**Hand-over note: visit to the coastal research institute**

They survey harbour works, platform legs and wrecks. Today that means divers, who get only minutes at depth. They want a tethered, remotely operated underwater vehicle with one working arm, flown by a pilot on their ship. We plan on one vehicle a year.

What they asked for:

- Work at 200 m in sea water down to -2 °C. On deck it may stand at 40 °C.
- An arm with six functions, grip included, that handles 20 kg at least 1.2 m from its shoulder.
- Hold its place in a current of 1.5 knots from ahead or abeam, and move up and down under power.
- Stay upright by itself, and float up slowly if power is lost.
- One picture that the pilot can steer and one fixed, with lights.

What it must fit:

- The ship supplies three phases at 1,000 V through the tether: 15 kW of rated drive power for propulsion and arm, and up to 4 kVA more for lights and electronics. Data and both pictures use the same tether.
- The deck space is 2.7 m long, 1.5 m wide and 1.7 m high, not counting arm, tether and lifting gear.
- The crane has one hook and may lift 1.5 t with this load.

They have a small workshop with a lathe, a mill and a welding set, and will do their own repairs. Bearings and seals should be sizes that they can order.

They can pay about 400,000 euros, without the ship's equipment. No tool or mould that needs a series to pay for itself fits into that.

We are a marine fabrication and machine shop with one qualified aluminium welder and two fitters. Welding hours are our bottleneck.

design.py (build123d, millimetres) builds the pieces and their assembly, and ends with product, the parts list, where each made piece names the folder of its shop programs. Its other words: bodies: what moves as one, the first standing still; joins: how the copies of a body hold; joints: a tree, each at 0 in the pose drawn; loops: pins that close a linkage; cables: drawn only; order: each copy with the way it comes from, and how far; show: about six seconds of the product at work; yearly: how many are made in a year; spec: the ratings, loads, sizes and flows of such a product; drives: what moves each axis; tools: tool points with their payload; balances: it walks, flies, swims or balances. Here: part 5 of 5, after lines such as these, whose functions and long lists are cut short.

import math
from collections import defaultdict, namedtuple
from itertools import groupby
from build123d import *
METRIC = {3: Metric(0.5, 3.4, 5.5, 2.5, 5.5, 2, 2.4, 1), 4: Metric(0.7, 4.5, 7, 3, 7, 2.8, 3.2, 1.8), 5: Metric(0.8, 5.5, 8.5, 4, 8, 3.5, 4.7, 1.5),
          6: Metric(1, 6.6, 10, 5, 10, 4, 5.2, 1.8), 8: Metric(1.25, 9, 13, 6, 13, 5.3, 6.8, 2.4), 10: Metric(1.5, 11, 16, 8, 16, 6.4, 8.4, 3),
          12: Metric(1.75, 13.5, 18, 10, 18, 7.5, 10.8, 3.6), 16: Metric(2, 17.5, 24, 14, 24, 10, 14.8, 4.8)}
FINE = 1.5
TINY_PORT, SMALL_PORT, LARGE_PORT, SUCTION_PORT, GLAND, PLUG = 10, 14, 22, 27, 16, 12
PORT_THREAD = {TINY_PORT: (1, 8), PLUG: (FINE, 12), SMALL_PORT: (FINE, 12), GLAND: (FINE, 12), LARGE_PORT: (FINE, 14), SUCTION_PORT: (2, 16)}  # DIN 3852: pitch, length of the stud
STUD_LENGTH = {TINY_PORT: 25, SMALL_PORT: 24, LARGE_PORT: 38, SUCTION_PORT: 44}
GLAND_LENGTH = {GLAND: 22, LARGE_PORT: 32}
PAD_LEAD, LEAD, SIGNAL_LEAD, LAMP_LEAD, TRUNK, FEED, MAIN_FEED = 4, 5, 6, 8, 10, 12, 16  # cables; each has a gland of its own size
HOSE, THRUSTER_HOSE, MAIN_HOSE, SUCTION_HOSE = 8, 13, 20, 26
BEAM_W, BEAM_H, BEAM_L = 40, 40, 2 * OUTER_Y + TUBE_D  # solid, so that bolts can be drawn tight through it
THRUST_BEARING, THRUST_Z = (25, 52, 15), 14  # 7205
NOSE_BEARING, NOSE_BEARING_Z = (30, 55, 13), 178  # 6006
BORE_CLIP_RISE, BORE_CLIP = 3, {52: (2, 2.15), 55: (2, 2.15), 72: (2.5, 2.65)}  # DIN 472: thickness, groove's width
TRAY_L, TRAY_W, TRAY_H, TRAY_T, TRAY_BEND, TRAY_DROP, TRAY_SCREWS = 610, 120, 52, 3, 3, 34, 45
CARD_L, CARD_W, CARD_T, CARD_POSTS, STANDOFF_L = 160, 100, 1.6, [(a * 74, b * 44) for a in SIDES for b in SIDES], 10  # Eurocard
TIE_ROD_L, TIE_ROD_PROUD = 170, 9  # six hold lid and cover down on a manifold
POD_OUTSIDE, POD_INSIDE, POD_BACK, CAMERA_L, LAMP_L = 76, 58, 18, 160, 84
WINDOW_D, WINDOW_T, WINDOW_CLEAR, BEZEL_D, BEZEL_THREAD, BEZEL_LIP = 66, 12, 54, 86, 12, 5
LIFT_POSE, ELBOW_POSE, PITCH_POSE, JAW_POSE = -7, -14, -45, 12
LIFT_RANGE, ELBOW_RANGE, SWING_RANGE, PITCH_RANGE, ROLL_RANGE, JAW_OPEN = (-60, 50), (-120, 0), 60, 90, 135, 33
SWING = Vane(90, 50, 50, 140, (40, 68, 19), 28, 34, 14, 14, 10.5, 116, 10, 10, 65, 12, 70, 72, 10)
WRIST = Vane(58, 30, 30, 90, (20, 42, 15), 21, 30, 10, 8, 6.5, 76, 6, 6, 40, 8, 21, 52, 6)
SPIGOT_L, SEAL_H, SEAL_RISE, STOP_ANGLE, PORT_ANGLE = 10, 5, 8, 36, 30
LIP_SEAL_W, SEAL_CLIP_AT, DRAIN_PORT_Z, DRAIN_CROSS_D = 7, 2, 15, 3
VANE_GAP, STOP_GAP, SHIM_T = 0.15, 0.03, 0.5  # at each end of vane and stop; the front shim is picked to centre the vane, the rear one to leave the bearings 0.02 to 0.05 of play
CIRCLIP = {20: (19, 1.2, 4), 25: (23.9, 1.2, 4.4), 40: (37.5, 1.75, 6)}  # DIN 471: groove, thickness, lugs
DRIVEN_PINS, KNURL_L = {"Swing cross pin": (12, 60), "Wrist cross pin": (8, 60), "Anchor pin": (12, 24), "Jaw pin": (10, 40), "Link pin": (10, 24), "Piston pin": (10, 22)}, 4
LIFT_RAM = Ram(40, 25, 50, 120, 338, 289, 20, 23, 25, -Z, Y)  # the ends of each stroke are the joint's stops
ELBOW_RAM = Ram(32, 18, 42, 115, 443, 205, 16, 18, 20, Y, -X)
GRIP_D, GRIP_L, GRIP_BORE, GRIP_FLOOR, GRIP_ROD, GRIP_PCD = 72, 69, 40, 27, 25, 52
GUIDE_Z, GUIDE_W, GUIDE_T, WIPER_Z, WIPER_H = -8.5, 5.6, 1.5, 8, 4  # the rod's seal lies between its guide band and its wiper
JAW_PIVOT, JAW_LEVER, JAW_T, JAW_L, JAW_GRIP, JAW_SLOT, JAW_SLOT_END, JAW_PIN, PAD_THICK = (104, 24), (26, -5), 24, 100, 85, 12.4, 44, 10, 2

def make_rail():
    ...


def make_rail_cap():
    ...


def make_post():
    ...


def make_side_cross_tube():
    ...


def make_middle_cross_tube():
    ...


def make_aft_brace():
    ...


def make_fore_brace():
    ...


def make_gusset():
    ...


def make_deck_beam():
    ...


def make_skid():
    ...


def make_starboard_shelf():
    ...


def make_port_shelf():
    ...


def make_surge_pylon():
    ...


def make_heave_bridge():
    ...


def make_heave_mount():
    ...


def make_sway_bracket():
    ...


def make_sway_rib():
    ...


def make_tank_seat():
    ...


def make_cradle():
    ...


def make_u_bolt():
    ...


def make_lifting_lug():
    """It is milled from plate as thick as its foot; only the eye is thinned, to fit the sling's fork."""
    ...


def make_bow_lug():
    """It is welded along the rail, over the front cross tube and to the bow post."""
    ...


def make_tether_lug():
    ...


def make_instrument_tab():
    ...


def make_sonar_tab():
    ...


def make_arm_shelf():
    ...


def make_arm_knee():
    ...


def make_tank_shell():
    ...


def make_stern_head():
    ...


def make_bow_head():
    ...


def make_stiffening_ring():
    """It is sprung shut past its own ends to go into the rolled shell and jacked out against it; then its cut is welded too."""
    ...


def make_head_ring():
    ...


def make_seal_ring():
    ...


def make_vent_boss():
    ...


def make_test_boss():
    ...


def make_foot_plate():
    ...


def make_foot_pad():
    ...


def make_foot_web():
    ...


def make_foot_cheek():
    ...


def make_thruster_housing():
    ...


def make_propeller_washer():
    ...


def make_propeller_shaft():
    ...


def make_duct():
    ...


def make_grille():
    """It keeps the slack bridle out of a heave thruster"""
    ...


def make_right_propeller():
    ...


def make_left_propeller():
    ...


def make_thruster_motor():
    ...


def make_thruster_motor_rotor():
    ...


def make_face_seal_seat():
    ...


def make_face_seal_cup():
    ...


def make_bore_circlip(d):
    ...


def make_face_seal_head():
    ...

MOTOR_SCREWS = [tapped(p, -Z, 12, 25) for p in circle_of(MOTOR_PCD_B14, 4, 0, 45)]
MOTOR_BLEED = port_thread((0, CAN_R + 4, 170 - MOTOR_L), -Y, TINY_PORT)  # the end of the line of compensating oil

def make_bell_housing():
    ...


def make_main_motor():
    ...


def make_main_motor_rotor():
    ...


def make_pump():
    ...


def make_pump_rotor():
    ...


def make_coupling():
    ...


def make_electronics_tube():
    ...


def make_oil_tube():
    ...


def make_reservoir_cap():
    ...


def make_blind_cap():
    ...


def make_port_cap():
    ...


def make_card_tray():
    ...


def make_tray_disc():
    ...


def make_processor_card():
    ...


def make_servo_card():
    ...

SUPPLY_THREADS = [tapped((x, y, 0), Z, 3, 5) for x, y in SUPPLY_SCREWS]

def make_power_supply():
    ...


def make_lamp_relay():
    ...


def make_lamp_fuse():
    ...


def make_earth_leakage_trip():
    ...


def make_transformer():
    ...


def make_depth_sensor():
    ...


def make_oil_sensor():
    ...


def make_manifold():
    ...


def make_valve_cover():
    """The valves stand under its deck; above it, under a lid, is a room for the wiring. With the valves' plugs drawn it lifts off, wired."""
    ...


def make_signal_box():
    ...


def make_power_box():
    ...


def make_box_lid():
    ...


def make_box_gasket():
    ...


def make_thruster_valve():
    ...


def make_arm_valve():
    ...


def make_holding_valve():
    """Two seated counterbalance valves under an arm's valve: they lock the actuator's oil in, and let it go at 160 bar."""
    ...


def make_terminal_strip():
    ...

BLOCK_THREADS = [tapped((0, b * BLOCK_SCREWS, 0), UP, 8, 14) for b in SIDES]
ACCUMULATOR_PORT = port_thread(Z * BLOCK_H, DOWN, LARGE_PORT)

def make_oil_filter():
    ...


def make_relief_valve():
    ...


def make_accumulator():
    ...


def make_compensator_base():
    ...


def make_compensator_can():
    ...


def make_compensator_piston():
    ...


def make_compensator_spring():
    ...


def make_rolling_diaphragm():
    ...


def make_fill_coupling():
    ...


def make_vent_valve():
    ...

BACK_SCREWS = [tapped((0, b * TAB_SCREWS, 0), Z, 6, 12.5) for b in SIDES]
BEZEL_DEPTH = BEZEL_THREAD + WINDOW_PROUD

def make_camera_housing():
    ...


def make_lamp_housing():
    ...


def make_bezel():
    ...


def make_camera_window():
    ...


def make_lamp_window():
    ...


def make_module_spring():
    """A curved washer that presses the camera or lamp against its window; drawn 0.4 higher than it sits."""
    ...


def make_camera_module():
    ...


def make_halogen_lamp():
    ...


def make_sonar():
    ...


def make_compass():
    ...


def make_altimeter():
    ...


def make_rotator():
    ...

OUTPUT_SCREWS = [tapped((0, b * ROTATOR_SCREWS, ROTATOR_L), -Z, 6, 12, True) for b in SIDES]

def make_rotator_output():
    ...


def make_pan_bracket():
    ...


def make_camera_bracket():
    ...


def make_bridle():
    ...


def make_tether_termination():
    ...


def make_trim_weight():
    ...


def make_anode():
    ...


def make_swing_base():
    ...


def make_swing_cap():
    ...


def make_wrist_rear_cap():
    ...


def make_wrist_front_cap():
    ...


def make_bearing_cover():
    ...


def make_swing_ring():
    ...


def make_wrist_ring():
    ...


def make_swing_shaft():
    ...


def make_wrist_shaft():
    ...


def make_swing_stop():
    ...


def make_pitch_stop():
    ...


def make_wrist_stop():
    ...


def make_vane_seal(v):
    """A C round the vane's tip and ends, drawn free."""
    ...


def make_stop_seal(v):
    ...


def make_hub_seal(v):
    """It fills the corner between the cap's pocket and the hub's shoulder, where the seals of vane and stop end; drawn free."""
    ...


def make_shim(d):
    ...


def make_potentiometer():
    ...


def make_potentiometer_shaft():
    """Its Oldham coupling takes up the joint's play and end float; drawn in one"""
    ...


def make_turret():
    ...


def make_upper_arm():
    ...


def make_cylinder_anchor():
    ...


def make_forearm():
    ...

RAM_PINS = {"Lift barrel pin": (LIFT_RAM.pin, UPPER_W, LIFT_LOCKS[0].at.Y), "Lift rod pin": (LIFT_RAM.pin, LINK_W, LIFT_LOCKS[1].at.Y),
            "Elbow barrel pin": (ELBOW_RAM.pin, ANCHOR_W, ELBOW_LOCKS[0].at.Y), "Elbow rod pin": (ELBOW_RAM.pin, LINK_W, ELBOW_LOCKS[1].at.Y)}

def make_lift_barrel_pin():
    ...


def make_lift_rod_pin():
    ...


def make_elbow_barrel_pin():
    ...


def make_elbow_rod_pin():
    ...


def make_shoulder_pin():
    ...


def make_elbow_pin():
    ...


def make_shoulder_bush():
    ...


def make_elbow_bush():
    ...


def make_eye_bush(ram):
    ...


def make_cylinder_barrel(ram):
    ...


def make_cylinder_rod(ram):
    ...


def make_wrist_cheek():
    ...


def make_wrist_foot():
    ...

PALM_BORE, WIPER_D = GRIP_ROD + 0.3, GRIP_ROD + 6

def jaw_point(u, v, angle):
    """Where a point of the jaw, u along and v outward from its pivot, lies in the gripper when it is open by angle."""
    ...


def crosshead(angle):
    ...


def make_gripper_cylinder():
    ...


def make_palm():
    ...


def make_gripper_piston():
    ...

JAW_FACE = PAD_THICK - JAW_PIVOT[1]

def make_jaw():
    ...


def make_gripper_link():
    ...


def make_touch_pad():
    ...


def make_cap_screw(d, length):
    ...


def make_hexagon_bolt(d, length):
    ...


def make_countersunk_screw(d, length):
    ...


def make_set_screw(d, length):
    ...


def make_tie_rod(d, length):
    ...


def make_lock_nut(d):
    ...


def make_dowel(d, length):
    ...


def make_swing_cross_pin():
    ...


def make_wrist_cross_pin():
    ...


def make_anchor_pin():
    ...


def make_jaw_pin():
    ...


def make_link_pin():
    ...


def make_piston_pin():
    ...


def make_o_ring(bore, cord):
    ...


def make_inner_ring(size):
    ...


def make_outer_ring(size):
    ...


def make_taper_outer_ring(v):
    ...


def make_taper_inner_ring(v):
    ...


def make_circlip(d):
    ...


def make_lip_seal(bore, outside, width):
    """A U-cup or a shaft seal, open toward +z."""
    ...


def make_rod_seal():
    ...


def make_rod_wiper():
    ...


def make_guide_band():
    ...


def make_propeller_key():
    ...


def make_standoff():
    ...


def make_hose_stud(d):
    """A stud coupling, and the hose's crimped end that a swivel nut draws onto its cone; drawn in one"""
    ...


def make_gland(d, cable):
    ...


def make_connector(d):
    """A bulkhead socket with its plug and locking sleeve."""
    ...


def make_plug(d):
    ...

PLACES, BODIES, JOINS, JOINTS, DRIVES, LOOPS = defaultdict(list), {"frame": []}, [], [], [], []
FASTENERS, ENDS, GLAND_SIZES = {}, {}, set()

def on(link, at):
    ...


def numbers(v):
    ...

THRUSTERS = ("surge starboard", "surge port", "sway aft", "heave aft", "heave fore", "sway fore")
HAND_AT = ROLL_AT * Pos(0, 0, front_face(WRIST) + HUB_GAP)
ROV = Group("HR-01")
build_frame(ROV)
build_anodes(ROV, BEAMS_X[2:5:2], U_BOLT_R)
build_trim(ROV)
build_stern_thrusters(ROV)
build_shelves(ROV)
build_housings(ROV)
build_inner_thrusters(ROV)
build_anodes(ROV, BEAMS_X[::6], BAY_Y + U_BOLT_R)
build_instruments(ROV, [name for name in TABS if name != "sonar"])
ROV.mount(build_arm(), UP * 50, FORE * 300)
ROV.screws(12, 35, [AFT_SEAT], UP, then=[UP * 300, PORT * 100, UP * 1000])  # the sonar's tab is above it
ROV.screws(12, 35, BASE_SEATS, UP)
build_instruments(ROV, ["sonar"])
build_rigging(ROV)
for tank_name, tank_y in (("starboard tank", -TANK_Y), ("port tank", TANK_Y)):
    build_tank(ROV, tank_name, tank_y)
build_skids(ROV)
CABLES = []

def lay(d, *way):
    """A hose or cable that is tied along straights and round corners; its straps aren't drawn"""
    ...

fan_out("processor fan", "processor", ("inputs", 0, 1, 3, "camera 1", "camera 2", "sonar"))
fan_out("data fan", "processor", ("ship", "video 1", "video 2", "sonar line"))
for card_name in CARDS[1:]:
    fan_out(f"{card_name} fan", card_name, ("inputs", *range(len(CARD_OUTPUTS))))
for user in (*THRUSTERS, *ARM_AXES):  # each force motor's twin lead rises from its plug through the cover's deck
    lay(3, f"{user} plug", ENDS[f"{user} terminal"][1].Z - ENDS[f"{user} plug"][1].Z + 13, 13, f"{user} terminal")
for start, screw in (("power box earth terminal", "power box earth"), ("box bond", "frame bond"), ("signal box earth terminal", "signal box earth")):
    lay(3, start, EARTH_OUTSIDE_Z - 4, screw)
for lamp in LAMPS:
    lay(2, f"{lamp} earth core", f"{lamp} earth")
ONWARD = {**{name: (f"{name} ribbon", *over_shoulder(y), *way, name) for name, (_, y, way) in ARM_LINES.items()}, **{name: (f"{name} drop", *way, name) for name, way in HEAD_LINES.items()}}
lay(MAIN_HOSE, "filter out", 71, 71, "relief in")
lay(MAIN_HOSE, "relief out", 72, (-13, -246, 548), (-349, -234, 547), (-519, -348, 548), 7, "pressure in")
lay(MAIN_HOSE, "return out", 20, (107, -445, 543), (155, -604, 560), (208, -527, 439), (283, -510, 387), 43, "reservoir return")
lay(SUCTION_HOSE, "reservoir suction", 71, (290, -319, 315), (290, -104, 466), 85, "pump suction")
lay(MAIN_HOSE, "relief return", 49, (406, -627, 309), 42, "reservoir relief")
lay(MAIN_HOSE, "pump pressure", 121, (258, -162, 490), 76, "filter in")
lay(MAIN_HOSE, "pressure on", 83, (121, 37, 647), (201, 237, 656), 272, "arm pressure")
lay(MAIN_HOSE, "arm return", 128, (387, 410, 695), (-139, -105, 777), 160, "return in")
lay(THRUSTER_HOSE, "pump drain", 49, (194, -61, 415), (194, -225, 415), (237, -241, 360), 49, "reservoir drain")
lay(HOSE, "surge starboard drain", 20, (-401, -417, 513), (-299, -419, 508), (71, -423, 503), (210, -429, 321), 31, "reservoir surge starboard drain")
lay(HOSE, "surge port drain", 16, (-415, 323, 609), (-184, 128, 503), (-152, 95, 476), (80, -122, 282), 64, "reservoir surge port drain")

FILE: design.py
lay(HOSE, "sway aft drain", 67, (-355, 61, 390), (-197, 2, 423), (161, -284, 359), 55, "reservoir sway aft drain")
lay(HOSE, "heave aft drain", 49, (-268, -76, 1075), (-247, -96, 1011), (-114, -229, 588), (-52, -229, 514), (95, -353, 503), (131, -386, 488), 48, "reservoir heave aft drain")
lay(HOSE, "heave fore drain", 94, (261, -54, 1049), (203, -174, 899), (197, -215, 726), (199, -228, 467), (226, -257, 326), 30, "reservoir heave fore drain")
lay(HOSE, "sway fore drain", 40, 40, "reservoir sway fore drain")
lay(HOSE, "swing drain", 18, (813, 12, 532), (644, -106, 450), (275, -352, 280), 12, "reservoir swing drain")
lay(HOSE, "reservoir pitch drain", 6, (291, -331, 307), (554, -168, 425), (727, -60, 502), 17, *ONWARD["pitch drain"])
lay(HOSE, "reservoir roll drain", 40, 40, *ONWARD["roll drain"])

# Thrusters' hoses
lay(THRUSTER_HOSE, "surge starboard valve B", 60, (-407, -269, 588), 84, "surge starboard B")
lay(THRUSTER_HOSE, "surge starboard valve A", 45, (-340, -521, 512), 129, "surge starboard A")
lay(THRUSTER_HOSE, "surge port valve B", 60, (-287, -239, 602), (-477, -74, 602), (-478, 306, 570), (-441, 338, 577), 49, "surge port B")
lay(THRUSTER_HOSE, "surge port valve A", 49, (-303, -516, 577), (-416, -393, 578), (-416, -132, 578), (-471, -53, 578), (-471, 88, 578), (-417, 115, 597), 73, "surge port A")
lay(THRUSTER_HOSE, "sway aft valve B", 32, (-116, -234, 581), (-118, 53, 554), (-261, 212, 554), (-287, 233, 513), (-535, 233, 513), (-696, 401, 363), 65, "sway aft B")
lay(THRUSTER_HOSE, "sway aft valve A", 62, (-308, -530, 573), (-429, -398, 573), (-429, -136, 573), (-487, -52, 573), (-487, 205, 572), (-515, 210, 516), (-753, 441, 300), 38, "sway aft A")
lay(THRUSTER_HOSE, "heave aft valve B", 37, (-188, -142, 882), (-189, -128, 1003), 159, "heave aft B")
lay(THRUSTER_HOSE, "heave aft valve A", 81, (-195, -394, 879), 95, "heave aft A")
lay(THRUSTER_HOSE, "heave fore valve B", 68, (4, -255, 593), (227, -173, 545), (227, -173, 930), (228, -29, 930), (228, -29, 1113), 56, "heave fore B")
lay(THRUSTER_HOSE, "heave fore valve A", 53, (-27, -543, 508), (113, -392, 508), (113, -180, 508), (213, -176, 590), (213, -176, 894), (214, -31, 973), (167, -31, 1118), 50, "heave fore A")
lay(THRUSTER_HOSE, "sway fore valve B", 23, (0, -229, 568), (134, -227, 518), (226, -292, 458), (386, -411, 319), 69, "sway fore B")
lay(THRUSTER_HOSE, "sway fore valve A", 68, (173, -535, 486), (345, -424, 285), 49, "sway fore A")

# The arm's hoses and leads
lay(HOSE, "swing valve A", 26, (9, 263, 540), (362, 263, 540), (365, 208, 568), (800, 208, 568), 15, "swing A")
lay(HOSE, "swing valve B", 43, (118, 475, 580), (237, 444, 584), (357, 403, 514), (564, 299, 504), (745, 191, 506), (842, 24, 463), 31, "swing B")
lay(LEAD, "swing sensor lead", 90, (194, 260, 705), (611, 14, 387), 25, "swing sensor")
lay(HOSE, "grip valve B", 115, (237, 430, 640), (293, 348, 640), (460, 162, 566), (772, -11, 501), 13, *ONWARD["grip B"])
lay(HOSE, "pitch valve B", 53, (207, 469, 580), (262, 429, 561), (371, 371, 505), (614, 63, 502), 31, *ONWARD["pitch B"])
lay(HOSE, "roll valve B", 93, (265, 405, 535), (372, 288, 500), 30, *ONWARD["roll B"])
lay(HOSE, "lift valve B", 38, (199, 482, 536), (279, 416, 536), (337, 312, 492), 22, *ONWARD["lift B"])
lay(HOSE, "lift valve A", 23, (49, 263, 550), (368, 263, 550), (383, 219, 558), (758, 219, 558), (758, -44, 558), 29, *ONWARD["lift A"])
lay(HOSE, "grip valve A", 28, (314, 251, 548), (328, 214, 577), (689, 214, 577), (758, 149, 577), (758, -24, 577), 31, *ONWARD["grip A"])
lay(HOSE, "pitch valve A", 44, (257, 254, 548), (397, 214, 548), (761, 214, 548), (761, -29, 548), 14, *ONWARD["pitch A"])
lay(HOSE, "roll valve A", 40, (298, 258, 577), (307, 219, 539), (759, 219, 539), (759, -26, 539), 25, *ONWARD["roll A"])
lay(PAD_LEAD, "upper pad lead", 93, (216, 457, 705), (308, 324, 644), (364, 252, 606), (462, 158, 556), (710, 40, 516), 4, *ONWARD["upper pad"])
lay(LEAD, "roll sensor lead", 96, (116, 478, 718), (224, 446, 683), (381, 249, 609), (468, 165, 570), (617, 83, 537), (770, 0, 504), 6, *ONWARD["roll sensor"])
lay(PAD_LEAD, "lower pad lead", 91, (200, 477, 707), (413, 194, 584), (672, 38, 536), 3, *ONWARD["lower pad"])
lay(LEAD, "pitch sensor lead", 86, (476, 93, 578), 161, *ONWARD["pitch sensor"])
lay(LEAD, "elbow sensor lead", 85, (248, 230, 694), (480, 97, 582), (663, 35, 527), 2, *ONWARD["elbow sensor"])
lay(HOSE, "elbow valve A", 30, (249, 238, 537), (266, 218, 530), (762, 218, 530), (762, 49, 511), 20, *ONWARD["elbow A"])
lay(HOSE, "elbow valve B", 49, (166, 474, 585), (363, 389, 514), (746, 200, 514), (783, 73, 511), 12, *ONWARD["elbow B"])
lay(LEAD, "lift sensor lead", 87, (236, 236, 706), (488, 98, 585), (669, 38, 531), 27, *ONWARD["lift sensor"])

# Compensating oil
lay(THRUSTER_HOSE, "compensator 1", 36, (258, -454, 329), 30, "reservoir oil")
lay(HOSE, "compensator 2", 60, 16, "sway fore oil in")
lay(HOSE, "sway fore oil out", 110, (398, -85, 219), (459, -86, 468), (484, 51, 772), 43, "heave fore oil in")
lay(HOSE, "heave fore oil out", 20, (177, -193, 874), (-212, -193, 874), (-249, -145, 903), (-249, 96, 903), 30, "heave aft oil in")
lay(HOSE, "heave aft oil out", 22, (-555, -208, 746), 26, "surge starboard oil in")
lay(HOSE, "surge starboard oil out", 12, (-781, -356, 457), (-781, 92, 457), (-781, 92, 207), 43, "sway aft oil in")
lay(HOSE, "sway aft oil out", 13, 96, "surge port oil in")
lay(HOSE, "compensator 3", 71, (327, 332, 609), (421, 381, 629), (768, 457, 626), 133, "signal box oil in")
lay(HOSE, "signal box oil out", 80, 11, "arm pack oil in")
lay(HOSE, "arm pack oil out", 43, (-103, 318, 620), 78, "power box oil in")
lay(HOSE, "power box oil out", 54, (-428, 266, 550), (-336, 136, 489), (-176, -108, 498), (14, -288, 624), 56, "thruster pack oil in")
lay(HOSE, "thruster pack oil out", 8, (-472, -422, 594), (-640, -422, 408), 32, "transformer oil")
lay(HOSE, "compensator 4", 29, (240, 271, 458), 29, "bell oil in")
lay(HOSE, "bell oil out", 40, (-412, 0, 413), 52, "motor oil")

# Power, and the data from the ship
lay(MAIN_FEED, "tether", 88, (-1019, 214, 538), (-703, 214, 538), (-412, 533, 538), 137, "tether feed")
lay(MAIN_FEED, "motor feed", 183, 123, "motor")
lay(FEED, "transformer feed", 127, (-273, 244, 539), (-570, 1, 539), (-570, 1, 453), (-618, -150, 319), 211, "transformer in")
lay(FEED, "transformer out", 198, (-648, 88, 260), (-511, 274, 165), (201, 274, 165), 145, "electronics supply", 12, (-136, 481, 220), 73, "supply line")
lay(FEED, "data feed", 142, (203, 537, 496), 137, "electronics data", 13, (-60, 496, 246), 170, "data fan")

# Trunks from the electronics housing
lay(TRUNK, "thruster pack trunk", 153, (131, -322, 579), (155, -259, 556), (198, 214, 366), 143, "electronics thrusters", 40, (70, 382, 335), 40, "thruster card fan")
lay(TRUNK, "arm pack trunk", 105, (178, 551, 494), 140, "electronics arm", 243, 54, "arm card fan")
lay(TRUNK, "trunk lead", 182, 100, "electronics signals", 23, 54, "processor fan")
lay(TRUNK, "lamps lead", 87, (540, 548, 531), (372, 433, 416), (270, 363, 346), 113, "electronics lamps", 10, (-161, 283, 224), (-294, 301, 269), 74, "relay load")

# Lamps, cameras and instruments
lay(LAMP_LEAD, "lamp 1 lead", 121, (812, 233, 547), (813, -492, 547), 77.5, "lamp 1")
lay(LAMP_LEAD, "lamp 2 lead", 122, 104.5, "lamp 2")
lay(LAMP_LEAD, "lamp 3 lead", 111, (808, 194, 493), (808, 194, 162), (808, -110, 162), 61.5, "lamp 3")
lay(LAMP_LEAD, "lamp 4 lead", 196, 84, "lamp 4")
lay(SIGNAL_LEAD, "tilt lead", 85, (783, 196, 659), (783, 196, 861), (783, -252, 861), 36, *ONWARD["tilt"])
lay(SIGNAL_LEAD, "pilot camera lead", 84, (773, 197, 675), (773, 197, 858), (773, -254, 858), (712, -383, 900), 22, *ONWARD["pilot camera"])
lay(SIGNAL_LEAD, "pan lead", 90, (793, 197, 645), (793, 197, 863), (793, -207, 863), (705, -320, 910), 32, "pan")
lay(SIGNAL_LEAD, "fixed camera lead", 97, (831, 492, 669), 72.5, "fixed camera")
lay(SIGNAL_LEAD, "sonar lead", 121, (828, 326, 719), 52, "sonar")
lay(SIGNAL_LEAD, "compass lead", 90, (15, 88, 748), 21, "compass")
lay(SIGNAL_LEAD, "altimeter lead", 116, (236, 59, 341), (103, 16, 347), (-96, -92, 383), (-377, -129, 323), (-650, -177, 243), 17, "altimeter")

# Tachometers and the oil sensor
lay(SIGNAL_LEAD, "surge starboard tachometer lead", 127, (-331, -397, 649), 27, "surge starboard tachometer")
lay(SIGNAL_LEAD, "surge port tachometer lead", 147, (-231, -442, 777), (-450, 77, 787), 24, "surge port tachometer")
lay(SIGNAL_LEAD, "sway aft tachometer lead", 104, (-451, -100, 430), 74, "sway aft tachometer")
lay(SIGNAL_LEAD, "heave aft tachometer lead", 92, (-199, -133, 838), (-199, -132, 1074), 24, "heave aft tachometer")
lay(SIGNAL_LEAD, "heave fore tachometer lead", 89, (195, -149, 925), 68, "heave fore tachometer")
lay(SIGNAL_LEAD, "sway fore tachometer lead", 93, (0, -260, 624), (150, -224, 521), (379, -392, 332), (438, -399, 295), (448, -395, 284), 13, "sway fore tachometer")
lay(SIGNAL_LEAD, "oil sensor lead", 92, (199, -561, 440), 29, "oil sensor")

# Inside the electronics housing
lay(LEAD, "supply processor", 23, (-174, 453, 270), 20, "processor supply")
lay(LEAD, "supply thruster card", 29, (-137, 453, 276), 26, "thruster card supply")
lay(LEAD, "supply arm card", 23, 20, "arm card supply")
lay(LEAD, "supply link", 30, 30, "trip in")
lay(4, "trip out", 30, 30, "fuse in")
lay(4, "fuse out", 16, 16, "relay line")
lay(4, "supply earth", 16, 30, "chassis earth")
lay(4, "processor 5", 16, (-339, 310, 266), 17, "relay input")
lay(4, "processor bus", 30, (-79, 455.5, 279.6), (-79, 455.5, 257.2), 3, "thruster card bus")
lay(4, "thruster card bus out", 7, (-79, 447, 279), 14, "arm card bus")
lay(4, "depth sensor", 85, 9, "processor depth")


def copies(piece, shape):
    return [place * shape for place in PLACES[piece]]


if __name__ == "__main__":
    assembly = Compound(children=[
        *copies("Rail", make_rail()),  # Rail
        *copies("Post", make_post()),  # Post
        *copies("Rail cap", make_rail_cap()),  # Rail cap
        *copies("Gusset", make_gusset()),  # Gusset
        *copies("Aft brace", make_aft_brace()),  # Aft brace
        *copies("Fore brace", make_fore_brace()),  # Fore brace
        *copies("Side cross tube", make_side_cross_tube()),  # Side cross tube
        *copies("Middle cross tube", make_middle_cross_tube()),  # Middle cross tube
        *copies("Deck beam", make_deck_beam()),  # Deck beam
        *copies("Cradle", make_cradle()),  # Cradle
        *copies("Starboard shelf", make_starboard_shelf()),  # Starboard shelf
        *copies("Tank seat", make_tank_seat()),  # Tank seat
        *copies("Surge pylon", make_surge_pylon()),  # Surge pylon
        *copies("Port shelf", make_port_shelf()),  # Port shelf
        *copies("Heave bridge", make_heave_bridge()),  # Heave bridge
        *copies("Heave mount", make_heave_mount()),  # Heave mount
        *copies("Sway bracket", make_sway_bracket()),  # Sway bracket
        *copies("Sway rib", make_sway_rib()),  # Sway rib
        *copies("Lifting lug", make_lifting_lug()),  # Lifting lug
        *copies("Bow lug", make_bow_lug()),  # Bow lug
        *copies("Tether lug", make_tether_lug()),  # Tether lug
        *copies("Arm shelf", make_arm_shelf()),  # Arm shelf
        *copies("Arm knee", make_arm_knee()),  # Arm knee
        *copies("Instrument tab", make_instrument_tab()),  # Instrument tab
        *copies("Sonar tab", make_sonar_tab()),  # Sonar tab
        *copies("Anode", make_anode()),  # Anode
        *copies("Trim weight", make_trim_weight()),  # Trim weight
        *copies("Thruster housing", make_thruster_housing()),  # Thruster housing
        *copies("Propeller shaft", make_propeller_shaft()),  # Propeller shaft
        *copies("Thrust bearing inner ring", make_inner_ring(THRUST_BEARING)),  # Thrust bearing inner ring
        *copies("Thrust bearing outer ring", make_outer_ring(THRUST_BEARING)),  # Thrust bearing outer ring
        *copies("Nose bearing inner ring", make_inner_ring(NOSE_BEARING)),  # Nose bearing inner ring
        *copies("Nose bearing outer ring", make_outer_ring(NOSE_BEARING)),  # Nose bearing outer ring
        *copies("Face seal head", make_face_seal_head()),  # Face seal head
        *copies("Face seal seat", make_face_seal_seat()),  # Face seal seat
        *copies("Face seal cup", make_face_seal_cup()),  # Face seal cup
        *copies("Duct", make_duct()),  # Duct
        *copies("Grille", make_grille()),  # Grille
        *copies("Propeller key", make_propeller_key()),  # Propeller key
        *copies("Left propeller", make_left_propeller()),  # Left propeller
        *copies("Propeller washer", make_propeller_washer()),  # Propeller washer
        *copies("Thruster motor", make_thruster_motor()),  # Thruster motor
        *copies("Thruster motor rotor", make_thruster_motor_rotor()),  # Thruster motor rotor
        *copies("Right propeller", make_right_propeller()),  # Right propeller
        *copies("Manifold", make_manifold()),  # Manifold
        *copies("Thruster valve", make_thruster_valve()),  # Thruster valve
        *copies("Terminal strip", make_terminal_strip()),  # Terminal strip
        *copies("Box gasket", make_box_gasket()),  # Box gasket
        *copies("Valve cover", make_valve_cover()),  # Valve cover
        *copies("Arm valve", make_arm_valve()),  # Arm valve
        *copies("Holding valve", make_holding_valve()),  # Holding valve
        *copies("Power box", make_power_box()),  # Power box
        *copies("Box lid", make_box_lid()),  # Box lid
        *copies("Signal box", make_signal_box()),  # Signal box
        *copies("Relief valve", make_relief_valve()),  # Relief valve
        *copies("Accumulator", make_accumulator()),  # Accumulator
        *copies("Oil filter", make_oil_filter()),  # Oil filter
        *copies("Compensator base", make_compensator_base()),  # Compensator base
        *copies("Fill coupling", make_fill_coupling()),  # Fill coupling
        *copies("Vent valve", make_vent_valve()),  # Vent valve
        *copies("Rolling diaphragm", make_rolling_diaphragm()),  # Rolling diaphragm
        *copies("Compensator piston", make_compensator_piston()),  # Compensator piston
        *copies("Compensator spring", make_compensator_spring()),  # Compensator spring
        *copies("Compensator can", make_compensator_can()),  # Compensator can
        *copies("Main motor", make_main_motor()),  # Main motor
        *copies("Main motor rotor", make_main_motor_rotor()),  # Main motor rotor
        *copies("Coupling", make_coupling()),  # Coupling
        *copies("Bell housing", make_bell_housing()),  # Bell housing
        *copies("Pump", make_pump()),  # Pump
        *copies("Pump rotor", make_pump_rotor()),  # Pump rotor
        *copies("Electronics tube", make_electronics_tube()),  # Electronics tube
        *copies("Blind cap", make_blind_cap()),  # Blind cap
        *copies("Port cap", make_port_cap()),  # Port cap
        *copies("Depth sensor", make_depth_sensor()),  # Depth sensor
        *copies("Card tray", make_card_tray()),  # Card tray
        *copies("Standoff", make_standoff()),  # Standoff
        *copies("Processor card", make_processor_card()),  # Processor card
        *copies("Servo card", make_servo_card()),  # Servo card
        *copies("Power supply", make_power_supply()),  # Power supply
        *copies("Lamp relay", make_lamp_relay()),  # Lamp relay
        *copies("Lamp fuse", make_lamp_fuse()),  # Lamp fuse
        *copies("Earth leakage trip", make_earth_leakage_trip()),  # Earth leakage trip
        *copies("Tray disc", make_tray_disc()),  # Tray disc
        *copies("Oil tube", make_oil_tube()),  # Oil tube
        *copies("Transformer", make_transformer()),  # Transformer
        *copies("Reservoir cap", make_reservoir_cap()),  # Reservoir cap
        *copies("Oil sensor", make_oil_sensor()),  # Oil sensor
        *copies("U-bolt", make_u_bolt()),  # U-bolt
        *copies("Lamp housing", make_lamp_housing()),  # Lamp housing
        *copies("Module spring", make_module_spring()),  # Module spring
        *copies("Halogen lamp", make_halogen_lamp()),  # Halogen lamp
        *copies("Lamp window", make_lamp_window()),  # Lamp window
        *copies("Bezel", make_bezel()),  # Bezel
        *copies("Camera housing", make_camera_housing()),  # Camera housing
        *copies("Camera module", make_camera_module()),  # Camera module
        *copies("Camera window", make_camera_window()),  # Camera window
        *copies("Sonar", make_sonar()),  # Sonar
        *copies("Compass", make_compass()),  # Compass
        *copies("Rotator", make_rotator()),  # Rotator
        *copies("Rotator output", make_rotator_output()),  # Rotator output
        *copies("Pan bracket", make_pan_bracket()),  # Pan bracket
        *copies("Camera bracket", make_camera_bracket()),  # Camera bracket
        *copies("Altimeter", make_altimeter()),  # Altimeter
        *copies("Swing base", make_swing_base()),  # Swing base
        *copies("Swing hub seal", make_hub_seal(SWING)),  # Swing hub seal
        *copies("Swing cap", make_swing_cap()),  # Swing cap
        *copies("Swing stop dowel", make_dowel(SWING.dowel, SWING.dowel_l)),  # Swing stop dowel
        *copies("Swing stop", make_swing_stop()),  # Swing stop
        *copies("Swing stop seal", make_stop_seal(SWING)),  # Swing stop seal
        *copies("Swing shaft", make_swing_shaft()),  # Swing shaft
        *copies("Swing vane seal", make_vane_seal(SWING)),  # Swing vane seal
        *copies("Swing ring", make_swing_ring()),  # Swing ring
        *copies("Swing bearing inner ring", make_taper_inner_ring(SWING)),  # Swing bearing inner ring
        *copies("Swing bearing outer ring", make_taper_outer_ring(SWING)),  # Swing bearing outer ring
        *copies("Bearing cover", make_bearing_cover()),  # Bearing cover
        *copies("Potentiometer", make_potentiometer()),  # Potentiometer
        *copies("Potentiometer shaft", make_potentiometer_shaft()),  # Potentiometer shaft
        *copies("Turret", make_turret()),  # Turret
        *copies("Swing cross pin", make_swing_cross_pin()),  # Swing cross pin
        *copies("Upper arm", make_upper_arm()),  # Upper arm
        *copies("Shoulder bush", make_shoulder_bush()),  # Shoulder bush
        *copies("Elbow bush", make_elbow_bush()),  # Elbow bush
        *copies("Anchor pin", make_anchor_pin()),  # Anchor pin
        *copies("Cylinder anchor", make_cylinder_anchor()),  # Cylinder anchor
        *copies("Shoulder pin", make_shoulder_pin()),  # Shoulder pin
        *copies("Lift cylinder barrel", make_cylinder_barrel(LIFT_RAM)),  # Lift cylinder barrel
        *copies("Lift cylinder rod", make_cylinder_rod(LIFT_RAM)),  # Lift cylinder rod
        *copies("Eye bush 20", make_eye_bush(LIFT_RAM)),  # Eye bush 20
        *copies("Lift barrel pin", make_lift_barrel_pin()),  # Lift barrel pin
        *copies("Lift rod pin", make_lift_rod_pin()),  # Lift rod pin
        *copies("Forearm", make_forearm()),  # Forearm
        *copies("Elbow pin", make_elbow_pin()),  # Elbow pin
        *copies("Elbow cylinder barrel", make_cylinder_barrel(ELBOW_RAM)),  # Elbow cylinder barrel
        *copies("Elbow cylinder rod", make_cylinder_rod(ELBOW_RAM)),  # Elbow cylinder rod
        *copies("Eye bush 16", make_eye_bush(ELBOW_RAM)),  # Eye bush 16
        *copies("Elbow barrel pin", make_elbow_barrel_pin()),  # Elbow barrel pin
        *copies("Elbow rod pin", make_elbow_rod_pin()),  # Elbow rod pin
        *copies("Wrist rear cap", make_wrist_rear_cap()),  # Wrist rear cap
        *copies("Wrist hub seal", make_hub_seal(WRIST)),  # Wrist hub seal
        *copies("Wrist front cap", make_wrist_front_cap()),  # Wrist front cap
        *copies("Wrist stop dowel", make_dowel(WRIST.dowel, WRIST.dowel_l)),  # Wrist stop dowel
        *copies("Pitch stop", make_pitch_stop()),  # Pitch stop
        *copies("Wrist stop", make_wrist_stop()),  # Wrist stop
        *copies("Wrist stop seal", make_stop_seal(WRIST)),  # Wrist stop seal
        *copies("Wrist shaft", make_wrist_shaft()),  # Wrist shaft
        *copies("Wrist vane seal", make_vane_seal(WRIST)),  # Wrist vane seal
        *copies("Wrist ring", make_wrist_ring()),  # Wrist ring
        *copies("Wrist bearing inner ring", make_taper_inner_ring(WRIST)),  # Wrist bearing inner ring
        *copies("Wrist bearing outer ring", make_taper_outer_ring(WRIST)),  # Wrist bearing outer ring
        *copies("Wrist foot", make_wrist_foot()),  # Wrist foot
        *copies("Wrist cheek", make_wrist_cheek()),  # Wrist cheek
        *copies("Gripper cylinder", make_gripper_cylinder()),  # Gripper cylinder
        *copies("Gripper piston", make_gripper_piston()),  # Gripper piston
        *copies("Palm", make_palm()),  # Palm
        *copies("Rod seal", make_rod_seal()),  # Rod seal
        *copies("Guide band", make_guide_band()),  # Guide band
        *copies("Rod wiper", make_rod_wiper()),  # Rod wiper
        *copies("Jaw", make_jaw()),  # Jaw
        *copies("Touch pad", make_touch_pad()),  # Touch pad
        *copies("Gripper link", make_gripper_link()),  # Gripper link
        *copies("Link pin", make_link_pin()),  # Link pin
        *copies("Jaw pin", make_jaw_pin()),  # Jaw pin
        *copies("Piston pin", make_piston_pin()),  # Piston pin
        *copies("Wrist cross pin", make_wrist_cross_pin()),  # Wrist cross pin
        *copies("Tether termination", make_tether_termination()),  # Tether termination
        *copies("Bridle", make_bridle()),  # Bridle
        *copies("Tank shell", make_tank_shell()),  # Tank shell
        *copies("Stiffening ring", make_stiffening_ring()),  # Stiffening ring
        *copies("Test boss", make_test_boss()),  # Test boss
        *copies("Seal ring", make_seal_ring()),  # Seal ring
        *copies("Stern head", make_stern_head()),  # Stern head
        *copies("Bow head", make_bow_head()),  # Bow head
        *copies("Head ring", make_head_ring()),  # Head ring
        *copies("Vent boss", make_vent_boss()),  # Vent boss
        *copies("Foot plate", make_foot_plate()),  # Foot plate
        *copies("Foot web", make_foot_web()),  # Foot web
        *copies("Foot cheek", make_foot_cheek()),  # Foot cheek
        *copies("Foot pad", make_foot_pad()),  # Foot pad
        *copies("Skid", make_skid()),  # Skid
        *copies("Bore circlip 52", make_bore_circlip(52)),  # Bore circlip 52
        *copies("Bore circlip 55", make_bore_circlip(55)),  # Bore circlip 55
        *copies("Bore circlip 72", make_bore_circlip(72)),  # Bore circlip 72
        *copies("Cap screw M10x130", make_cap_screw(10, 130)),  # Cap screw M10x130
        *copies("Cap screw M12x170", make_cap_screw(12, 170)),  # Cap screw M12x170
        *copies("Cap screw M12x35", make_cap_screw(12, 35)),  # Cap screw M12x35
        *copies("Cap screw M12x40", make_cap_screw(12, 40)),  # Cap screw M12x40
        *copies("Cap screw M3x10", make_cap_screw(3, 10)),  # Cap screw M3x10
        *copies("Cap screw M3x6", make_cap_screw(3, 6)),  # Cap screw M3x6
        *copies("Cap screw M4x12", make_cap_screw(4, 12)),  # Cap screw M4x12
        *copies("Cap screw M4x6", make_cap_screw(4, 6)),  # Cap screw M4x6
        *copies("Cap screw M4x8", make_cap_screw(4, 8)),  # Cap screw M4x8
        *copies("Cap screw M5x12", make_cap_screw(5, 12)),  # Cap screw M5x12
        *copies("Cap screw M5x120", make_cap_screw(5, 120)),  # Cap screw M5x120
        *copies("Cap screw M5x16", make_cap_screw(5, 16)),  # Cap screw M5x16
        *copies("Cap screw M5x25", make_cap_screw(5, 25)),  # Cap screw M5x25
        *copies("Cap screw M5x40", make_cap_screw(5, 40)),  # Cap screw M5x40
        *copies("Cap screw M5x70", make_cap_screw(5, 70)),  # Cap screw M5x70
        *copies("Cap screw M6x100", make_cap_screw(6, 100)),  # Cap screw M6x100
        *copies("Cap screw M6x12", make_cap_screw(6, 12)),  # Cap screw M6x12
        *copies("Cap screw M6x16", make_cap_screw(6, 16)),  # Cap screw M6x16
        *copies("Cap screw M6x25", make_cap_screw(6, 25)),  # Cap screw M6x25
        *copies("Cap screw M6x30", make_cap_screw(6, 30)),  # Cap screw M6x30
        *copies("Cap screw M6x50", make_cap_screw(6, 50)),  # Cap screw M6x50
        *copies("Cap screw M8x20", make_cap_screw(8, 20)),  # Cap screw M8x20
        *copies("Cap screw M8x25", make_cap_screw(8, 25)),  # Cap screw M8x25
        *copies("Cap screw M8x35", make_cap_screw(8, 35)),  # Cap screw M8x35
        *copies("Circlip 20", make_circlip(20)),  # Circlip 20
        *copies("Circlip 25", make_circlip(25)),  # Circlip 25
        *copies("Circlip 40", make_circlip(40)),  # Circlip 40
        *copies("Connector M16", make_connector(16)),  # Connector M16
        *copies("Connector M22", make_connector(22)),  # Connector M22
        *copies("Countersunk screw M8x80", make_countersunk_screw(8, 80)),  # Countersunk screw M8x80
        *copies("Gland M16 for 4", make_gland(16, 4)),  # Gland M16 for 4
        *copies("Gland M16 for 5", make_gland(16, 5)),  # Gland M16 for 5
        *copies("Gland M16 for 6", make_gland(16, 6)),  # Gland M16 for 6
        *copies("Gland M16 for 8", make_gland(16, 8)),  # Gland M16 for 8
        *copies("Gland M16 for 10", make_gland(16, 10)),  # Gland M16 for 10
        *copies("Gland M22 for 12", make_gland(22, 12)),  # Gland M22 for 12
        *copies("Gland M22 for 16", make_gland(22, 16)),  # Gland M22 for 16
        *copies("Hexagon bolt M10x100", make_hexagon_bolt(10, 100)),  # Hexagon bolt M10x100
        *copies("Hexagon bolt M10x150", make_hexagon_bolt(10, 150)),  # Hexagon bolt M10x150
        *copies("Hexagon bolt M12x40", make_hexagon_bolt(12, 40)),  # Hexagon bolt M12x40
        *copies("Hexagon bolt M16x60", make_hexagon_bolt(16, 60)),  # Hexagon bolt M16x60
        *copies("Hexagon bolt M8x50", make_hexagon_bolt(8, 50)),  # Hexagon bolt M8x50
        *copies("Hose stud M10", make_hose_stud(10)),  # Hose stud M10
        *copies("Hose stud M14", make_hose_stud(14)),  # Hose stud M14
        *copies("Hose stud M22", make_hose_stud(22)),  # Hose stud M22
        *copies("Hose stud M27", make_hose_stud(27)),  # Hose stud M27
        *copies("Lip seal 20", make_lip_seal(WRIST.bearing[0], WRIST.seal, LIP_SEAL_W)),  # Lip seal 20
        *copies("Lip seal 40", make_lip_seal(SWING.bearing[0], SWING.seal, LIP_SEAL_W)),  # Lip seal 40
        *copies("Lock nut M10", make_lock_nut(10)),  # Lock nut M10
        *copies("Lock nut M12", make_lock_nut(12)),  # Lock nut M12
        *copies("Lock nut M16", make_lock_nut(16)),  # Lock nut M16
        *copies("Lock nut M4", make_lock_nut(4)),  # Lock nut M4
        *copies("Lock nut M6", make_lock_nut(6)),  # Lock nut M6
        *copies("Lock nut M8", make_lock_nut(8)),  # Lock nut M8
        *copies("O-ring 107x2.5", make_o_ring(107, 2.5)),  # O-ring 107x2.5
        *copies("O-ring 186x2.5", make_o_ring(186, 2.5)),  # O-ring 186x2.5
        *copies("O-ring 241.5x5.3", make_o_ring(241.5, 5.3)),  # O-ring 241.5x5.3
        *copies("O-ring 36x2.5", make_o_ring(36, 2.5)),  # O-ring 36x2.5
        *copies("O-ring 445x7", make_o_ring(445, 7)),  # O-ring 445x7
        *copies("O-ring 44x1.5", make_o_ring(44, 1.5)),  # O-ring 44x1.5
        *copies("O-ring 48x2.5", make_o_ring(48, 2.5)),  # O-ring 48x2.5
        *copies("O-ring 54x2.5", make_o_ring(54, 2.5)),  # O-ring 54x2.5
        *copies("O-ring 65x2.5", make_o_ring(65, 2.5)),  # O-ring 65x2.5
        *copies("O-ring 6x1.5", make_o_ring(6, 1.5)),  # O-ring 6x1.5
        *copies("O-ring 71x1.5", make_o_ring(71, 1.5)),  # O-ring 71x1.5
        *copies("O-ring 86x2.5", make_o_ring(86, 2.5)),  # O-ring 86x2.5
        *copies("Plug M10", make_plug(10)),  # Plug M10
        *copies("Plug M12", make_plug(12)),  # Plug M12
        *copies("Plug M16", make_plug(16)),  # Plug M16
        *copies("Plug M22", make_plug(22)),  # Plug M22
        *copies("Set screw M6x8", make_set_screw(6, 8)),  # Set screw M6x8
        *copies("Set screw M8x16", make_set_screw(8, 16)),  # Set screw M8x16
        *copies("Tie rod M6x170", make_tie_rod(6, TIE_ROD_L)),  # Tie rod M6x170
        *copies("Shim 20", make_shim(20)),  # Shim 20
        *copies("Shim 40", make_shim(40)),  # Shim 40
    ])


# ---------------------------------------------------------------- Product

RED, ORANGE, BLUE, WHITE = "#d9281c paint", "#f08a1d paint", "#3f86b2 paint", "#f2f0ea paint"
BLACK, GREY = "black hard anodised", "dark grey hard anodised"
MARINE, BAR, STEEL = "aluminium 5052-H32", "aluminium 6061-T6", "stainless steel 316"
STRONG_STEEL = "stainless steel 420"  # bought quenched and tempered, 600 MPa yield; electroless nickel keeps the sea off it


def made(material, finish, *names, **more):
    return {name: {"folder": name.lower().replace(" ", "_").replace("-", "_"), "material": material, "finish": finish, **more} for name in names}


def bought(what, material, finish, grams, **more):
    return {"bought": what, "material": material, "finish": finish, "grams": grams, **more}


def thread(male, d, pitch, start, end):
    return {"male": male, "d": d, "pitch": pitch, "from": numbers(start), "to": numbers(end)}


def inside(*holes):
    return [thread(False, hole.d, hole.pitch, hole.at, hole.at + hole.along * hole.depth) for hole in holes]


def stub(d, length=None):
    pitch, stud = PORT_THREAD[d]
    return [thread(True, d, pitch, (0, 0, 0), (0, 0, -(length or stud)))]


def bearing(name, what, inner, outer):
    return {f"{name} bearing {ring} ring": bought(what, "bearing steel 100Cr6", "ground steel", grams) for ring, grams in (("inner", inner), ("outer", outer))}


def bezel_thread(length):
    return [thread(True, POD_OUTSIDE, FINE, (0, 0, length), (0, 0, length - BEZEL_THREAD))]


OIL_MOTOR = "hydraulic motor 12 cm3/rev, 140 bar, 24 N m, 1200 rpm, tang shaft, with case drain and tachometer encoder"
MAIN_MOTOR = "oil-filled submersible induction motor 1000 V 15 kW, 1460 rpm"

OIL_PUMP = "pressure-compensated axial piston pump 40 cm3/rev, 140 bar, 55 l/min, SAE B flange"
ROTATOR = "oil-filled underwater rotator, DC motor 12 V 10 W, worm gearbox 100:1, 20 N m, with potentiometer and limit switches"
POTENTIOMETER = "sealed oil-filled potentiometer 5k, 340 degrees, Oldham coupling with tongue 4, slotted flange 60, keyed connector"
FACE_SEAL = "rubber-bellows mechanical face seal 30 x 55 x 19, carbon on ceramic"
LIFT_CYLINDER = f"hydraulic cylinder 40/25 x {LIFT_RAM.stroke}, {LIFT_RAM.closed} between pins when closed, eye ends for bushes 20 x 23, stainless, 140 bar"
ELBOW_CYLINDER = f"hydraulic cylinder 32/18 x {ELBOW_RAM.stroke}, long rod, {ELBOW_RAM.closed} between pins when closed, eye ends for bushes 16 x 18, stainless, 140 bar"

PIECES = {
    **made(MARINE, ORANGE, "Rail", "Rail cap", "Post", "Side cross tube", "Middle cross tube", "Aft brace", "Fore brace", "Gusset", "Deck beam", "Cradle", "Tank seat",
           "Heave bridge", "Heave mount", "Sway bracket", "Sway rib", "Lifting lug", "Bow lug", "Tether lug", "Instrument tab", "Sonar tab"),
    **made(MARINE, "black paint", "Surge pylon", "Starboard shelf", "Port shelf", "Arm shelf", "Arm knee", "Pan bracket", "Camera bracket", "Grille"),
    **made(MARINE, RED, "Tank shell", "Stern head", "Bow head", "Stiffening ring", "Seal ring", "Head ring", "Vent boss", "Foot plate", "Foot web", "Foot cheek"),
    **made(MARINE, WHITE, "Test boss"),
    **made(MARINE, "aluminium", "Card tray"),
    **made("HDPE", "black plastic", "Skid", "Tray disc"),
    **made("rubber NBR", "black rubber", "Foot pad", "Box gasket"),
    **made(STEEL, "stainless steel", "U-bolt", "Propeller shaft", "Propeller washer", "Shoulder pin", "Elbow pin", *RAM_PINS, "Jaw"),
    **made(STRONG_STEEL, "nickel", "Swing shaft", "Wrist shaft", "Gripper piston", *DRIVEN_PINS),
    **made("aluminium A356", BLUE, "Duct"),
    **made("phosphor bronze", "bronze", "Right propeller", "Left propeller", "Shoulder bush", "Elbow bush", "Swing stop", "Pitch stop", "Wrist stop", "Gripper link"),
    **made(BAR, BLACK, "Thruster housing", "Bell housing", "Swing base", "Swing ring", "Swing cap", "Bearing cover", "Turret", "Upper arm", "Cylinder anchor", "Forearm", "Gripper cylinder", "Palm",
           "Manifold", "Valve cover", "Signal box", "Power box", "Box lid", "Compensator base", "Compensator can"),
    **made(BAR, GREY, "Electronics tube", "Oil tube", "Blind cap", "Port cap", "Reservoir cap"),
    **made(BAR, WHITE, "Wrist rear cap", "Wrist ring", "Wrist front cap", "Wrist cheek", "Wrist foot"),
    **made(BAR, BLACK, "Camera housing", threads=bezel_thread(CAMERA_L)),
    **made(BAR, WHITE, "Lamp housing", threads=bezel_thread(LAMP_L)),
    **made(BAR, WHITE, "Bezel", threads=[thread(False, POD_OUTSIDE, FINE, (0, 0, 0), (0, 0, BEZEL_DEPTH - 4))]),
    **made("acrylic", "clear", "Camera window"),
    **made("acetal (POM)", "white plastic", "Compensator piston"),
    **made(STEEL, "stainless steel", "Compensator spring"),
    **made("FR4", "green", "Processor card", "Servo card"),
    "Main motor": bought(MAIN_MOTOR, "aluminium", "dark grey paint", 132000, threads=inside(*MOTOR_SCREWS, MOTOR_BLEED)),
    "Main motor rotor": bought(MAIN_MOTOR, "steel", "bright steel", 46000),
    "Coupling": bought("jaw coupling size 42, keyed hubs 42 and 25", "steel", "blackened steel", 3200),
    "Pump": bought(OIL_PUMP, "cast iron", "dark grey paint", 21000),
    "Pump rotor": bought(OIL_PUMP, "steel", "bright steel", 4400),
    "Thruster motor": bought(OIL_MOTOR, STEEL, "black paint", 4300),
    "Thruster motor rotor": bought(OIL_MOTOR, "steel", "bright steel", 900),
    **bearing("Thrust", "angular contact ball bearing 7205, 25 x 52 x 15", 50, 85),
    **bearing("Nose", "ball bearing 6006, 30 x 55 x 13", 45, 72),
    **bearing("Swing", "taper roller bearing 32008, 40 x 68 x 19", 181, 89),
    **bearing("Wrist", "taper roller bearing 32004, 20 x 42 x 15", 62, 36),
    "Face seal seat": bought(FACE_SEAL, "ceramic", "white", 48),
    "Face seal head": bought(FACE_SEAL, "rubber NBR", "black rubber", 45),
    "Face seal cup": bought(FACE_SEAL, "rubber NBR", "black rubber", 3),
    **{f"Bore circlip {d}": bought(f"bore circlip DIN 472 {d} x {t}, groove {d + BORE_CLIP_RISE} x {width}, stainless", "stainless spring steel 301", "stainless steel", round(d * t / 12), flexible=True)
       for d, (t, width) in BORE_CLIP.items()},
    "Propeller key": bought("parallel key DIN6885 A 8 x 7 x 40, stainless", STEEL, "stainless steel", 17),
    **{f"Circlip {d}": bought(f"shaft circlip DIN 471 {d} x {t}, groove {floor} x {t + 0.1:g}", "spring steel", "blackened spring steel", round(t * d / 13, 1), flexible=True) for d, (floor, t, _) in CIRCLIP.items()},
    "Rod seal": bought(f"hydraulic rod seal {GRIP_ROD} x {GRIP_ROD + SEAL_RISE} x {SEAL_H}, NBR u-cup, 160 bar", "rubber NBR", "black rubber", 1.8),
    "Rod wiper": bought(f"double-lip rod wiper {GRIP_ROD} x {WIPER_D} x {WIPER_H}, NBR, which also seals against 25 bar from outside", "rubber NBR", "black rubber", 1),
    "Guide band": bought(f"split rod guide band {GRIP_ROD} x {GRIP_ROD + 2 * GUIDE_T:g} x 5.5, bronze-filled PTFE", "PTFE", "dark brown", 2, flexible=True),
    **{f"Eye bush {ram.pin}": bought(f"PTFE-lined bronze bush {ram.pin} x {ram.bush} x {ram.eye_w}, for sea water, 140 MPa", "bronze", "bronze", round((ram.bush**2 - ram.pin**2) * ram.eye_w / 150))
       for ram in (LIFT_RAM, ELBOW_RAM)},
    **{f"Lip seal {v.bearing[0]}": bought(f"rotary shaft seal {v.bearing[0]} x {v.seal} x {LIP_SEAL_W}, rubber-covered, with dirt lip and stainless spring, 5 bar, nbr", "rubber NBR", "black rubber", v.seal / 3.2)
       for v in (SWING, WRIST)},
    **{f"{size} {part} seal": bought(f"{what}, of a seal set for a vane actuator {v.bore}/{v.hub} x {v.length}, 160 bar", "rubber NBR", "black rubber", grams * v.bore // 58)
       for size, v in (("Swing", SWING), ("Wrist", WRIST)) for part, what, grams in (("vane", "moulded C seal", 1), ("stop", "sealing strip", 1), ("hub", "PTFE-faced corner seal", 3))},
    **{f"{size} stop dowel": bought(f"dowel pin ISO 8734 {v.dowel} x {v.dowel_l}, hardened", "bearing steel 100Cr6", "ground steel", round(v.dowel**2 * v.dowel_l / 162)) for size, v in (("Swing", SWING), ("Wrist", WRIST))},
    **{f"Shim {d}": bought(f"shim ring DIN 988 {d} x {outside} x {SHIM_T}", "spring steel", "bright steel", d / 16) for d, outside in ((20, 28), (40, 50))},
    "Potentiometer": bought(POTENTIOMETER, STEEL, "black", 150),
    "Potentiometer shaft": bought(POTENTIOMETER, STEEL, "stainless steel", 14),
    "Lift cylinder barrel": bought(LIFT_CYLINDER, STEEL, "black paint", 2310),
    "Lift cylinder rod": bought(LIFT_CYLINDER, STEEL, "chrome", 1470),
    "Elbow cylinder barrel": bought(ELBOW_CYLINDER, STEEL, "black paint", 1300),
    "Elbow cylinder rod": bought(ELBOW_CYLINDER, STEEL, "chrome", 1000),
    "Touch pad": bought("tactile pressure pad 30 x 22, potted", "rubber", "black rubber", 2),
    "Rotator": bought(ROTATOR, "aluminium", BLACK, 1400, threads=inside(*BACK_SCREWS)),
    "Rotator output": bought(ROTATOR, STEEL, "stainless steel", 320, threads=inside(*OUTPUT_SCREWS)),
    "Camera module": bought("television camera 12 V 4 W, with wide-angle lens", "aluminium", "black", 550),
    "Halogen lamp": bought("halogen reflector lamp 110 V 250 W, with holder", "glass", "chrome", 140),
    "Module spring": bought("curved spring washer 56 x 40 x 0.6, 5 high when free, stainless", "stainless spring steel 301", "stainless steel", 6, flexible=True),
    "Lamp window": bought("toughened borosilicate sight glass 66 x 12", "glass", "clear", 92),
    "Sonar": bought("scanning sonar head 12 V 5 W, 675 kHz", "aluminium", "black", 2600, threads=inside(*BACK_SCREWS)),
    "Compass": bought("fluxgate compass 12 V 1 W, in pressure housing", "acetal", "black plastic", 900, threads=inside(*BACK_SCREWS)),
    "Altimeter": bought("echo altimeter 12 V 2 W, 200 kHz", "aluminium", "black", 700, threads=inside(*BACK_SCREWS)),
    "Depth sensor": bought("pressure transducer 0 to 25 bar, 5 V, ratiometric 0.5 to 4.5 V, M22 x 1.5", STEEL, "stainless steel", 220, threads=stub(LARGE_PORT, 12)),
    "Oil sensor": bought("subsea oil temperature and differential pressure sensor, 0 to 1 bar over the sea, 5 V, two outputs 0.5 to 4.5 V, M22 x 1.5", STEEL, "stainless steel", 220, threads=stub(LARGE_PORT, 12)),
    **{name: bought(f"direct-drive 4/3 servo valve ISO 4401-02, A and B open to T at centre, {flow} l/min, permanent-magnet force motor +/-12 V 6 W", "steel", "blackened steel", 600)
       for name, flow in (("Thruster valve", 20), ("Arm valve", 4))},
    "Holding valve": bought("twin counterbalance valve, sandwich plate ISO 4401-02, leak-free seats, pilot ratio 4:1, relieves at 160 bar", "steel", "blackened steel", 400),
    "Fill coupling": bought("self-sealing quick coupling nipple M14 x 1.5 with captive seal, stainless", STEEL, "stainless steel", 55, threads=stub(SMALL_PORT)),
    "Vent valve": bought("relief valve M14 x 1.5 with captive seal, opens at 1 bar, stainless", STEEL, "stainless steel", 50, threads=stub(SMALL_PORT)),
    "Oil filter": bought("pressure filter 10 um, 60 l/min, 210 bar", STEEL, "dark grey paint", 5200, threads=inside(*BLOCK_THREADS)),
    "Relief valve": bought("in-line pressure relief valve 160 bar, 60 l/min", STEEL, "dark grey paint", 2600, threads=inside(*BLOCK_THREADS, ACCUMULATOR_PORT)),
    "Accumulator": bought("diaphragm accumulator 0.16 l, 210 bar, M22 x 1.5", "steel", "black paint", 900, threads=stub(LARGE_PORT, 12)),
    "Rolling diaphragm": bought("rolling diaphragm 100/90 for 170 of stroke, flange 132", "rubber NBR", "black rubber", 70),
    "Transformer": bought("toroidal transformer 1000 V to 110 V, 3 kVA, fused, with clamping plate", "copper", "black", 33000),
    "Power supply": bought("enclosed power supply 12 V 150 W, 12.5 A, 159 x 97 x 30", "aluminium", "aluminium", 480, threads=inside(*SUPPLY_THREADS)),
    "Lamp relay": bought("solid state relay 240 V 25 A, input 3 to 32 V", "PBT", "black plastic", 90),
    "Lamp fuse": bought("screw-down fuse holder with fuse 6.3 x 32, 12 A slow, 250 V", "PBT", "black plastic", 20),
    "Earth leakage trip": bought("screw-down two-pole residual current relay 30 mA, 16 A, 110 V, which resets when its supply is cut", "PBT", "black plastic", 110),
    "Terminal strip": bought("two-tier terminal strip, 2 x 13 ways, 1000 V 20 A", "bakelite", "black plastic", 180),
    "Standoff": {"bought": f"STANDOFF M3x{STANDOFF_L + TRAY_T}"},
    **{f"Hose stud M{d}": bought(f"stud coupling M{d} x {PORT_THREAD[d][0]} with captive seal, and crimped hose end with swivel nut, stainless", STEEL, "stainless steel", d * d // 4, threads=stub(d)) for d in STUD_LENGTH},
    **{f"Gland M{d} for {cable}": bought(f"subsea cable gland M{d} x 1.5 for a cable of {cable} mm, with O-ring, 30 bar, stainless", STEEL, "stainless steel", d * d // 5, threads=stub(d)) for d, cable in sorted(GLAND_SIZES)},
    **{f"Connector M{d}": bought(f"subsea bulkhead connector M{d} x 1.5 with O-ring, keyed plug and locking sleeve, 70 bar", STEEL, "stainless steel", d * d // 4, threads=stub(d)) for d in GLAND_LENGTH},
    **{f"Plug M{d}": bought(f"screw plug M{d} x {PORT_THREAD[d][0]} with captive seal, stainless", STEEL, "stainless steel", d * d // 10, threads=stub(d)) for d in (TINY_PORT, PLUG, GLAND, LARGE_PORT)},
    "Bridle": bought("four-leg wire rope sling 14 mm with fork ends and lifting eye, 5 t", STEEL, "dark brown", 6500),
    "Tether termination": bought("potted tether termination with fork and polyurethane bend limiter", STEEL, "black", 2800),
    "Trim weight": bought("lead ballast slab 260 x 175 x 45 with two steel sleeves, painted", "lead", "dark grey paint", 23000),
    "Anode": bought("zinc anode 0.3 kg with stud M10", "zinc", "zinc", 330, threads=[thread(True, 10, METRIC[10].pitch, (0, 0, -BEAM_H + 10), (0, 0, -BEAM_H - 14))]),
    **FASTENERS,
}

SPIN = {name: 720 * way for name, way in zip(THRUSTERS, (1, -1, 1, 1, -1, -1))}
GRIP_SHUT, GRIP_WIDE = (round(crosshead(angle) - crosshead(JAW_POSE), 1) for angle in (2, JAW_OPEN - 1))

product = {
    "name": "Remotely operated underwater vehicle (ROV)",
    "yearly": 1,
    "pieces": PIECES,
    "bodies": BODIES,
    "joins": JOINS,
    "joints": JOINTS,
    "loops": LOOPS,
    "drives": DRIVES,
    "tools": [{"on": "Jaw-1", "at": numbers(on(HAND_AT, jaw_point(JAW_GRIP, JAW_FACE, JAW_POSE))), "payload_kg": 20}],
    "balances": True,
    # Rails
    #   1000 V, three phases, 13 A: the ship's breaker and earth-leakage trip, tether, power box; 16 mm cable to the main motor (15 kW, 11 A), 12 mm cable to the transformer (fused, 3 A)
    #   Earth: a core of the tether, screwed to the power box and from there to the frame; the motor's, the transformer's and the 110 V cable carry it on to their housings and the chassis,
    #     and a core of the lamps' trunk and leads to a screw in the signal box and one in each lamp; one end of the 110 V winding is earthed in the transformer
    #   110 V, 27 A: transformer, 12 mm cable to the electronics housing; feeds the power supply, and the four lamps (9 A) through a 30 mA trip, their fuse, their relay and their trunk
    #   12 V, 12.5 A: power supply, a 5 mm lead to each card, fused there; the valves' force motors 0.5 A each, rotators 0.85 A each, cameras and instruments 1.4 A in all
    #   5 V, 0.5 A: each card's regulator; feeds its processor, the video driver, the potentiometers, the touch pads, the tachometers, and the depth and oil sensors
    #   Oil, 140 bar, 55 l/min, which runs four thrusters at nearly full speed: pump, filter, relief valve, thruster pack, arm pack; 13 mm hoses to each thruster, 8 mm hoses to each of the arm's six actuators
    #   Oil, 0.35 bar over the sea: one compensator of 1.2 l each for the reservoir, the six thruster housings, the boxes with the transformer, and the bell housing with the motor; each is charged
    #     through its fill coupling and vents at 1 bar. The pump, the six thruster motors and the three vane actuators drain to the reservoir, each by a hose of its own
    # Drivers and inputs
    #   Thruster card: a bridge of 3.6 A for each of the six thruster valves, an input for each tachometer, and for the oil's temperature and pressure, which tells how full the reservoir's compensator is; thruster trunk to the thruster pack, 6 mm leads from there
    #   Arm card: a bridge of 3.6 A for each of the six arm valves, an input for each of the five potentiometers and two touch pads; arm trunk to the arm pack, 5 and 4 mm leads from there
    #   Processor card: bridges for pan and tilt, the lamp relay's output, inputs for depth, compass and altimeter; signal trunk to the signal box, 6 mm leads from there
    #   Pictures: each camera has a coaxial core in its lead and in the signal trunk, a 75 ohm driver on the processor card, and a coaxial core in the data cable and the tether; the sonar has a twisted pair all the way
    #   RS-485 joins the three cards, and the processor card to the ship by the 12 mm data cable and the tether
    # The stop button is on the ship's console and opens the deck contactor: the pump stops and the spools centre, so that the propellers run out and the holding valves lock the arm.
    # They also let an axis yield at 160 bar when the arm strikes something, as far as its cylinder's stroke end or its vane's stop. There is no brake and no fan.
    # The sea cools motor, oil and lamps: the processor lights the lamps only when the depth sensor reads 0.5 m or more.
    "cables": CABLES,
    "order": ROV.steps,
    "show": [
        {"move": {**SPIN, "pump": 720, "pan": 35, "tilt": -25, "lift": 35, "swing": 25, "wrist pitch": 45}, "seconds": 1.6},
        {"light": True, "seconds": 0.3},
        {"move": {"swing": -35, "lift": -12, "elbow": -20, "wrist pitch": 10, "wrist roll": 90, "grip": GRIP_WIDE, "pan": 20, "tilt": -40}, "seconds": 1.6},
        {"move": {"grip": GRIP_SHUT}, "seconds": 0.6},
        {"move": {**{name: 3 * turns for name, turns in SPIN.items()}, "pump": 2160, "swing": 0, "lift": 40, "elbow": -70, "wrist pitch": 70, "wrist roll": -45, "pan": 0, "tilt": 0}, "seconds": 1.9},
    ],
    "spec": {"grams": 1300000, "depth_m": 200, "volts": 1000, "watts": 15000, "ip": 68, "use": "underwater, sea water, outdoor", "celsius": [-2, 40],
             "loads": [{"in": "Gripper cylinder-1", "bar": 140}]},
}
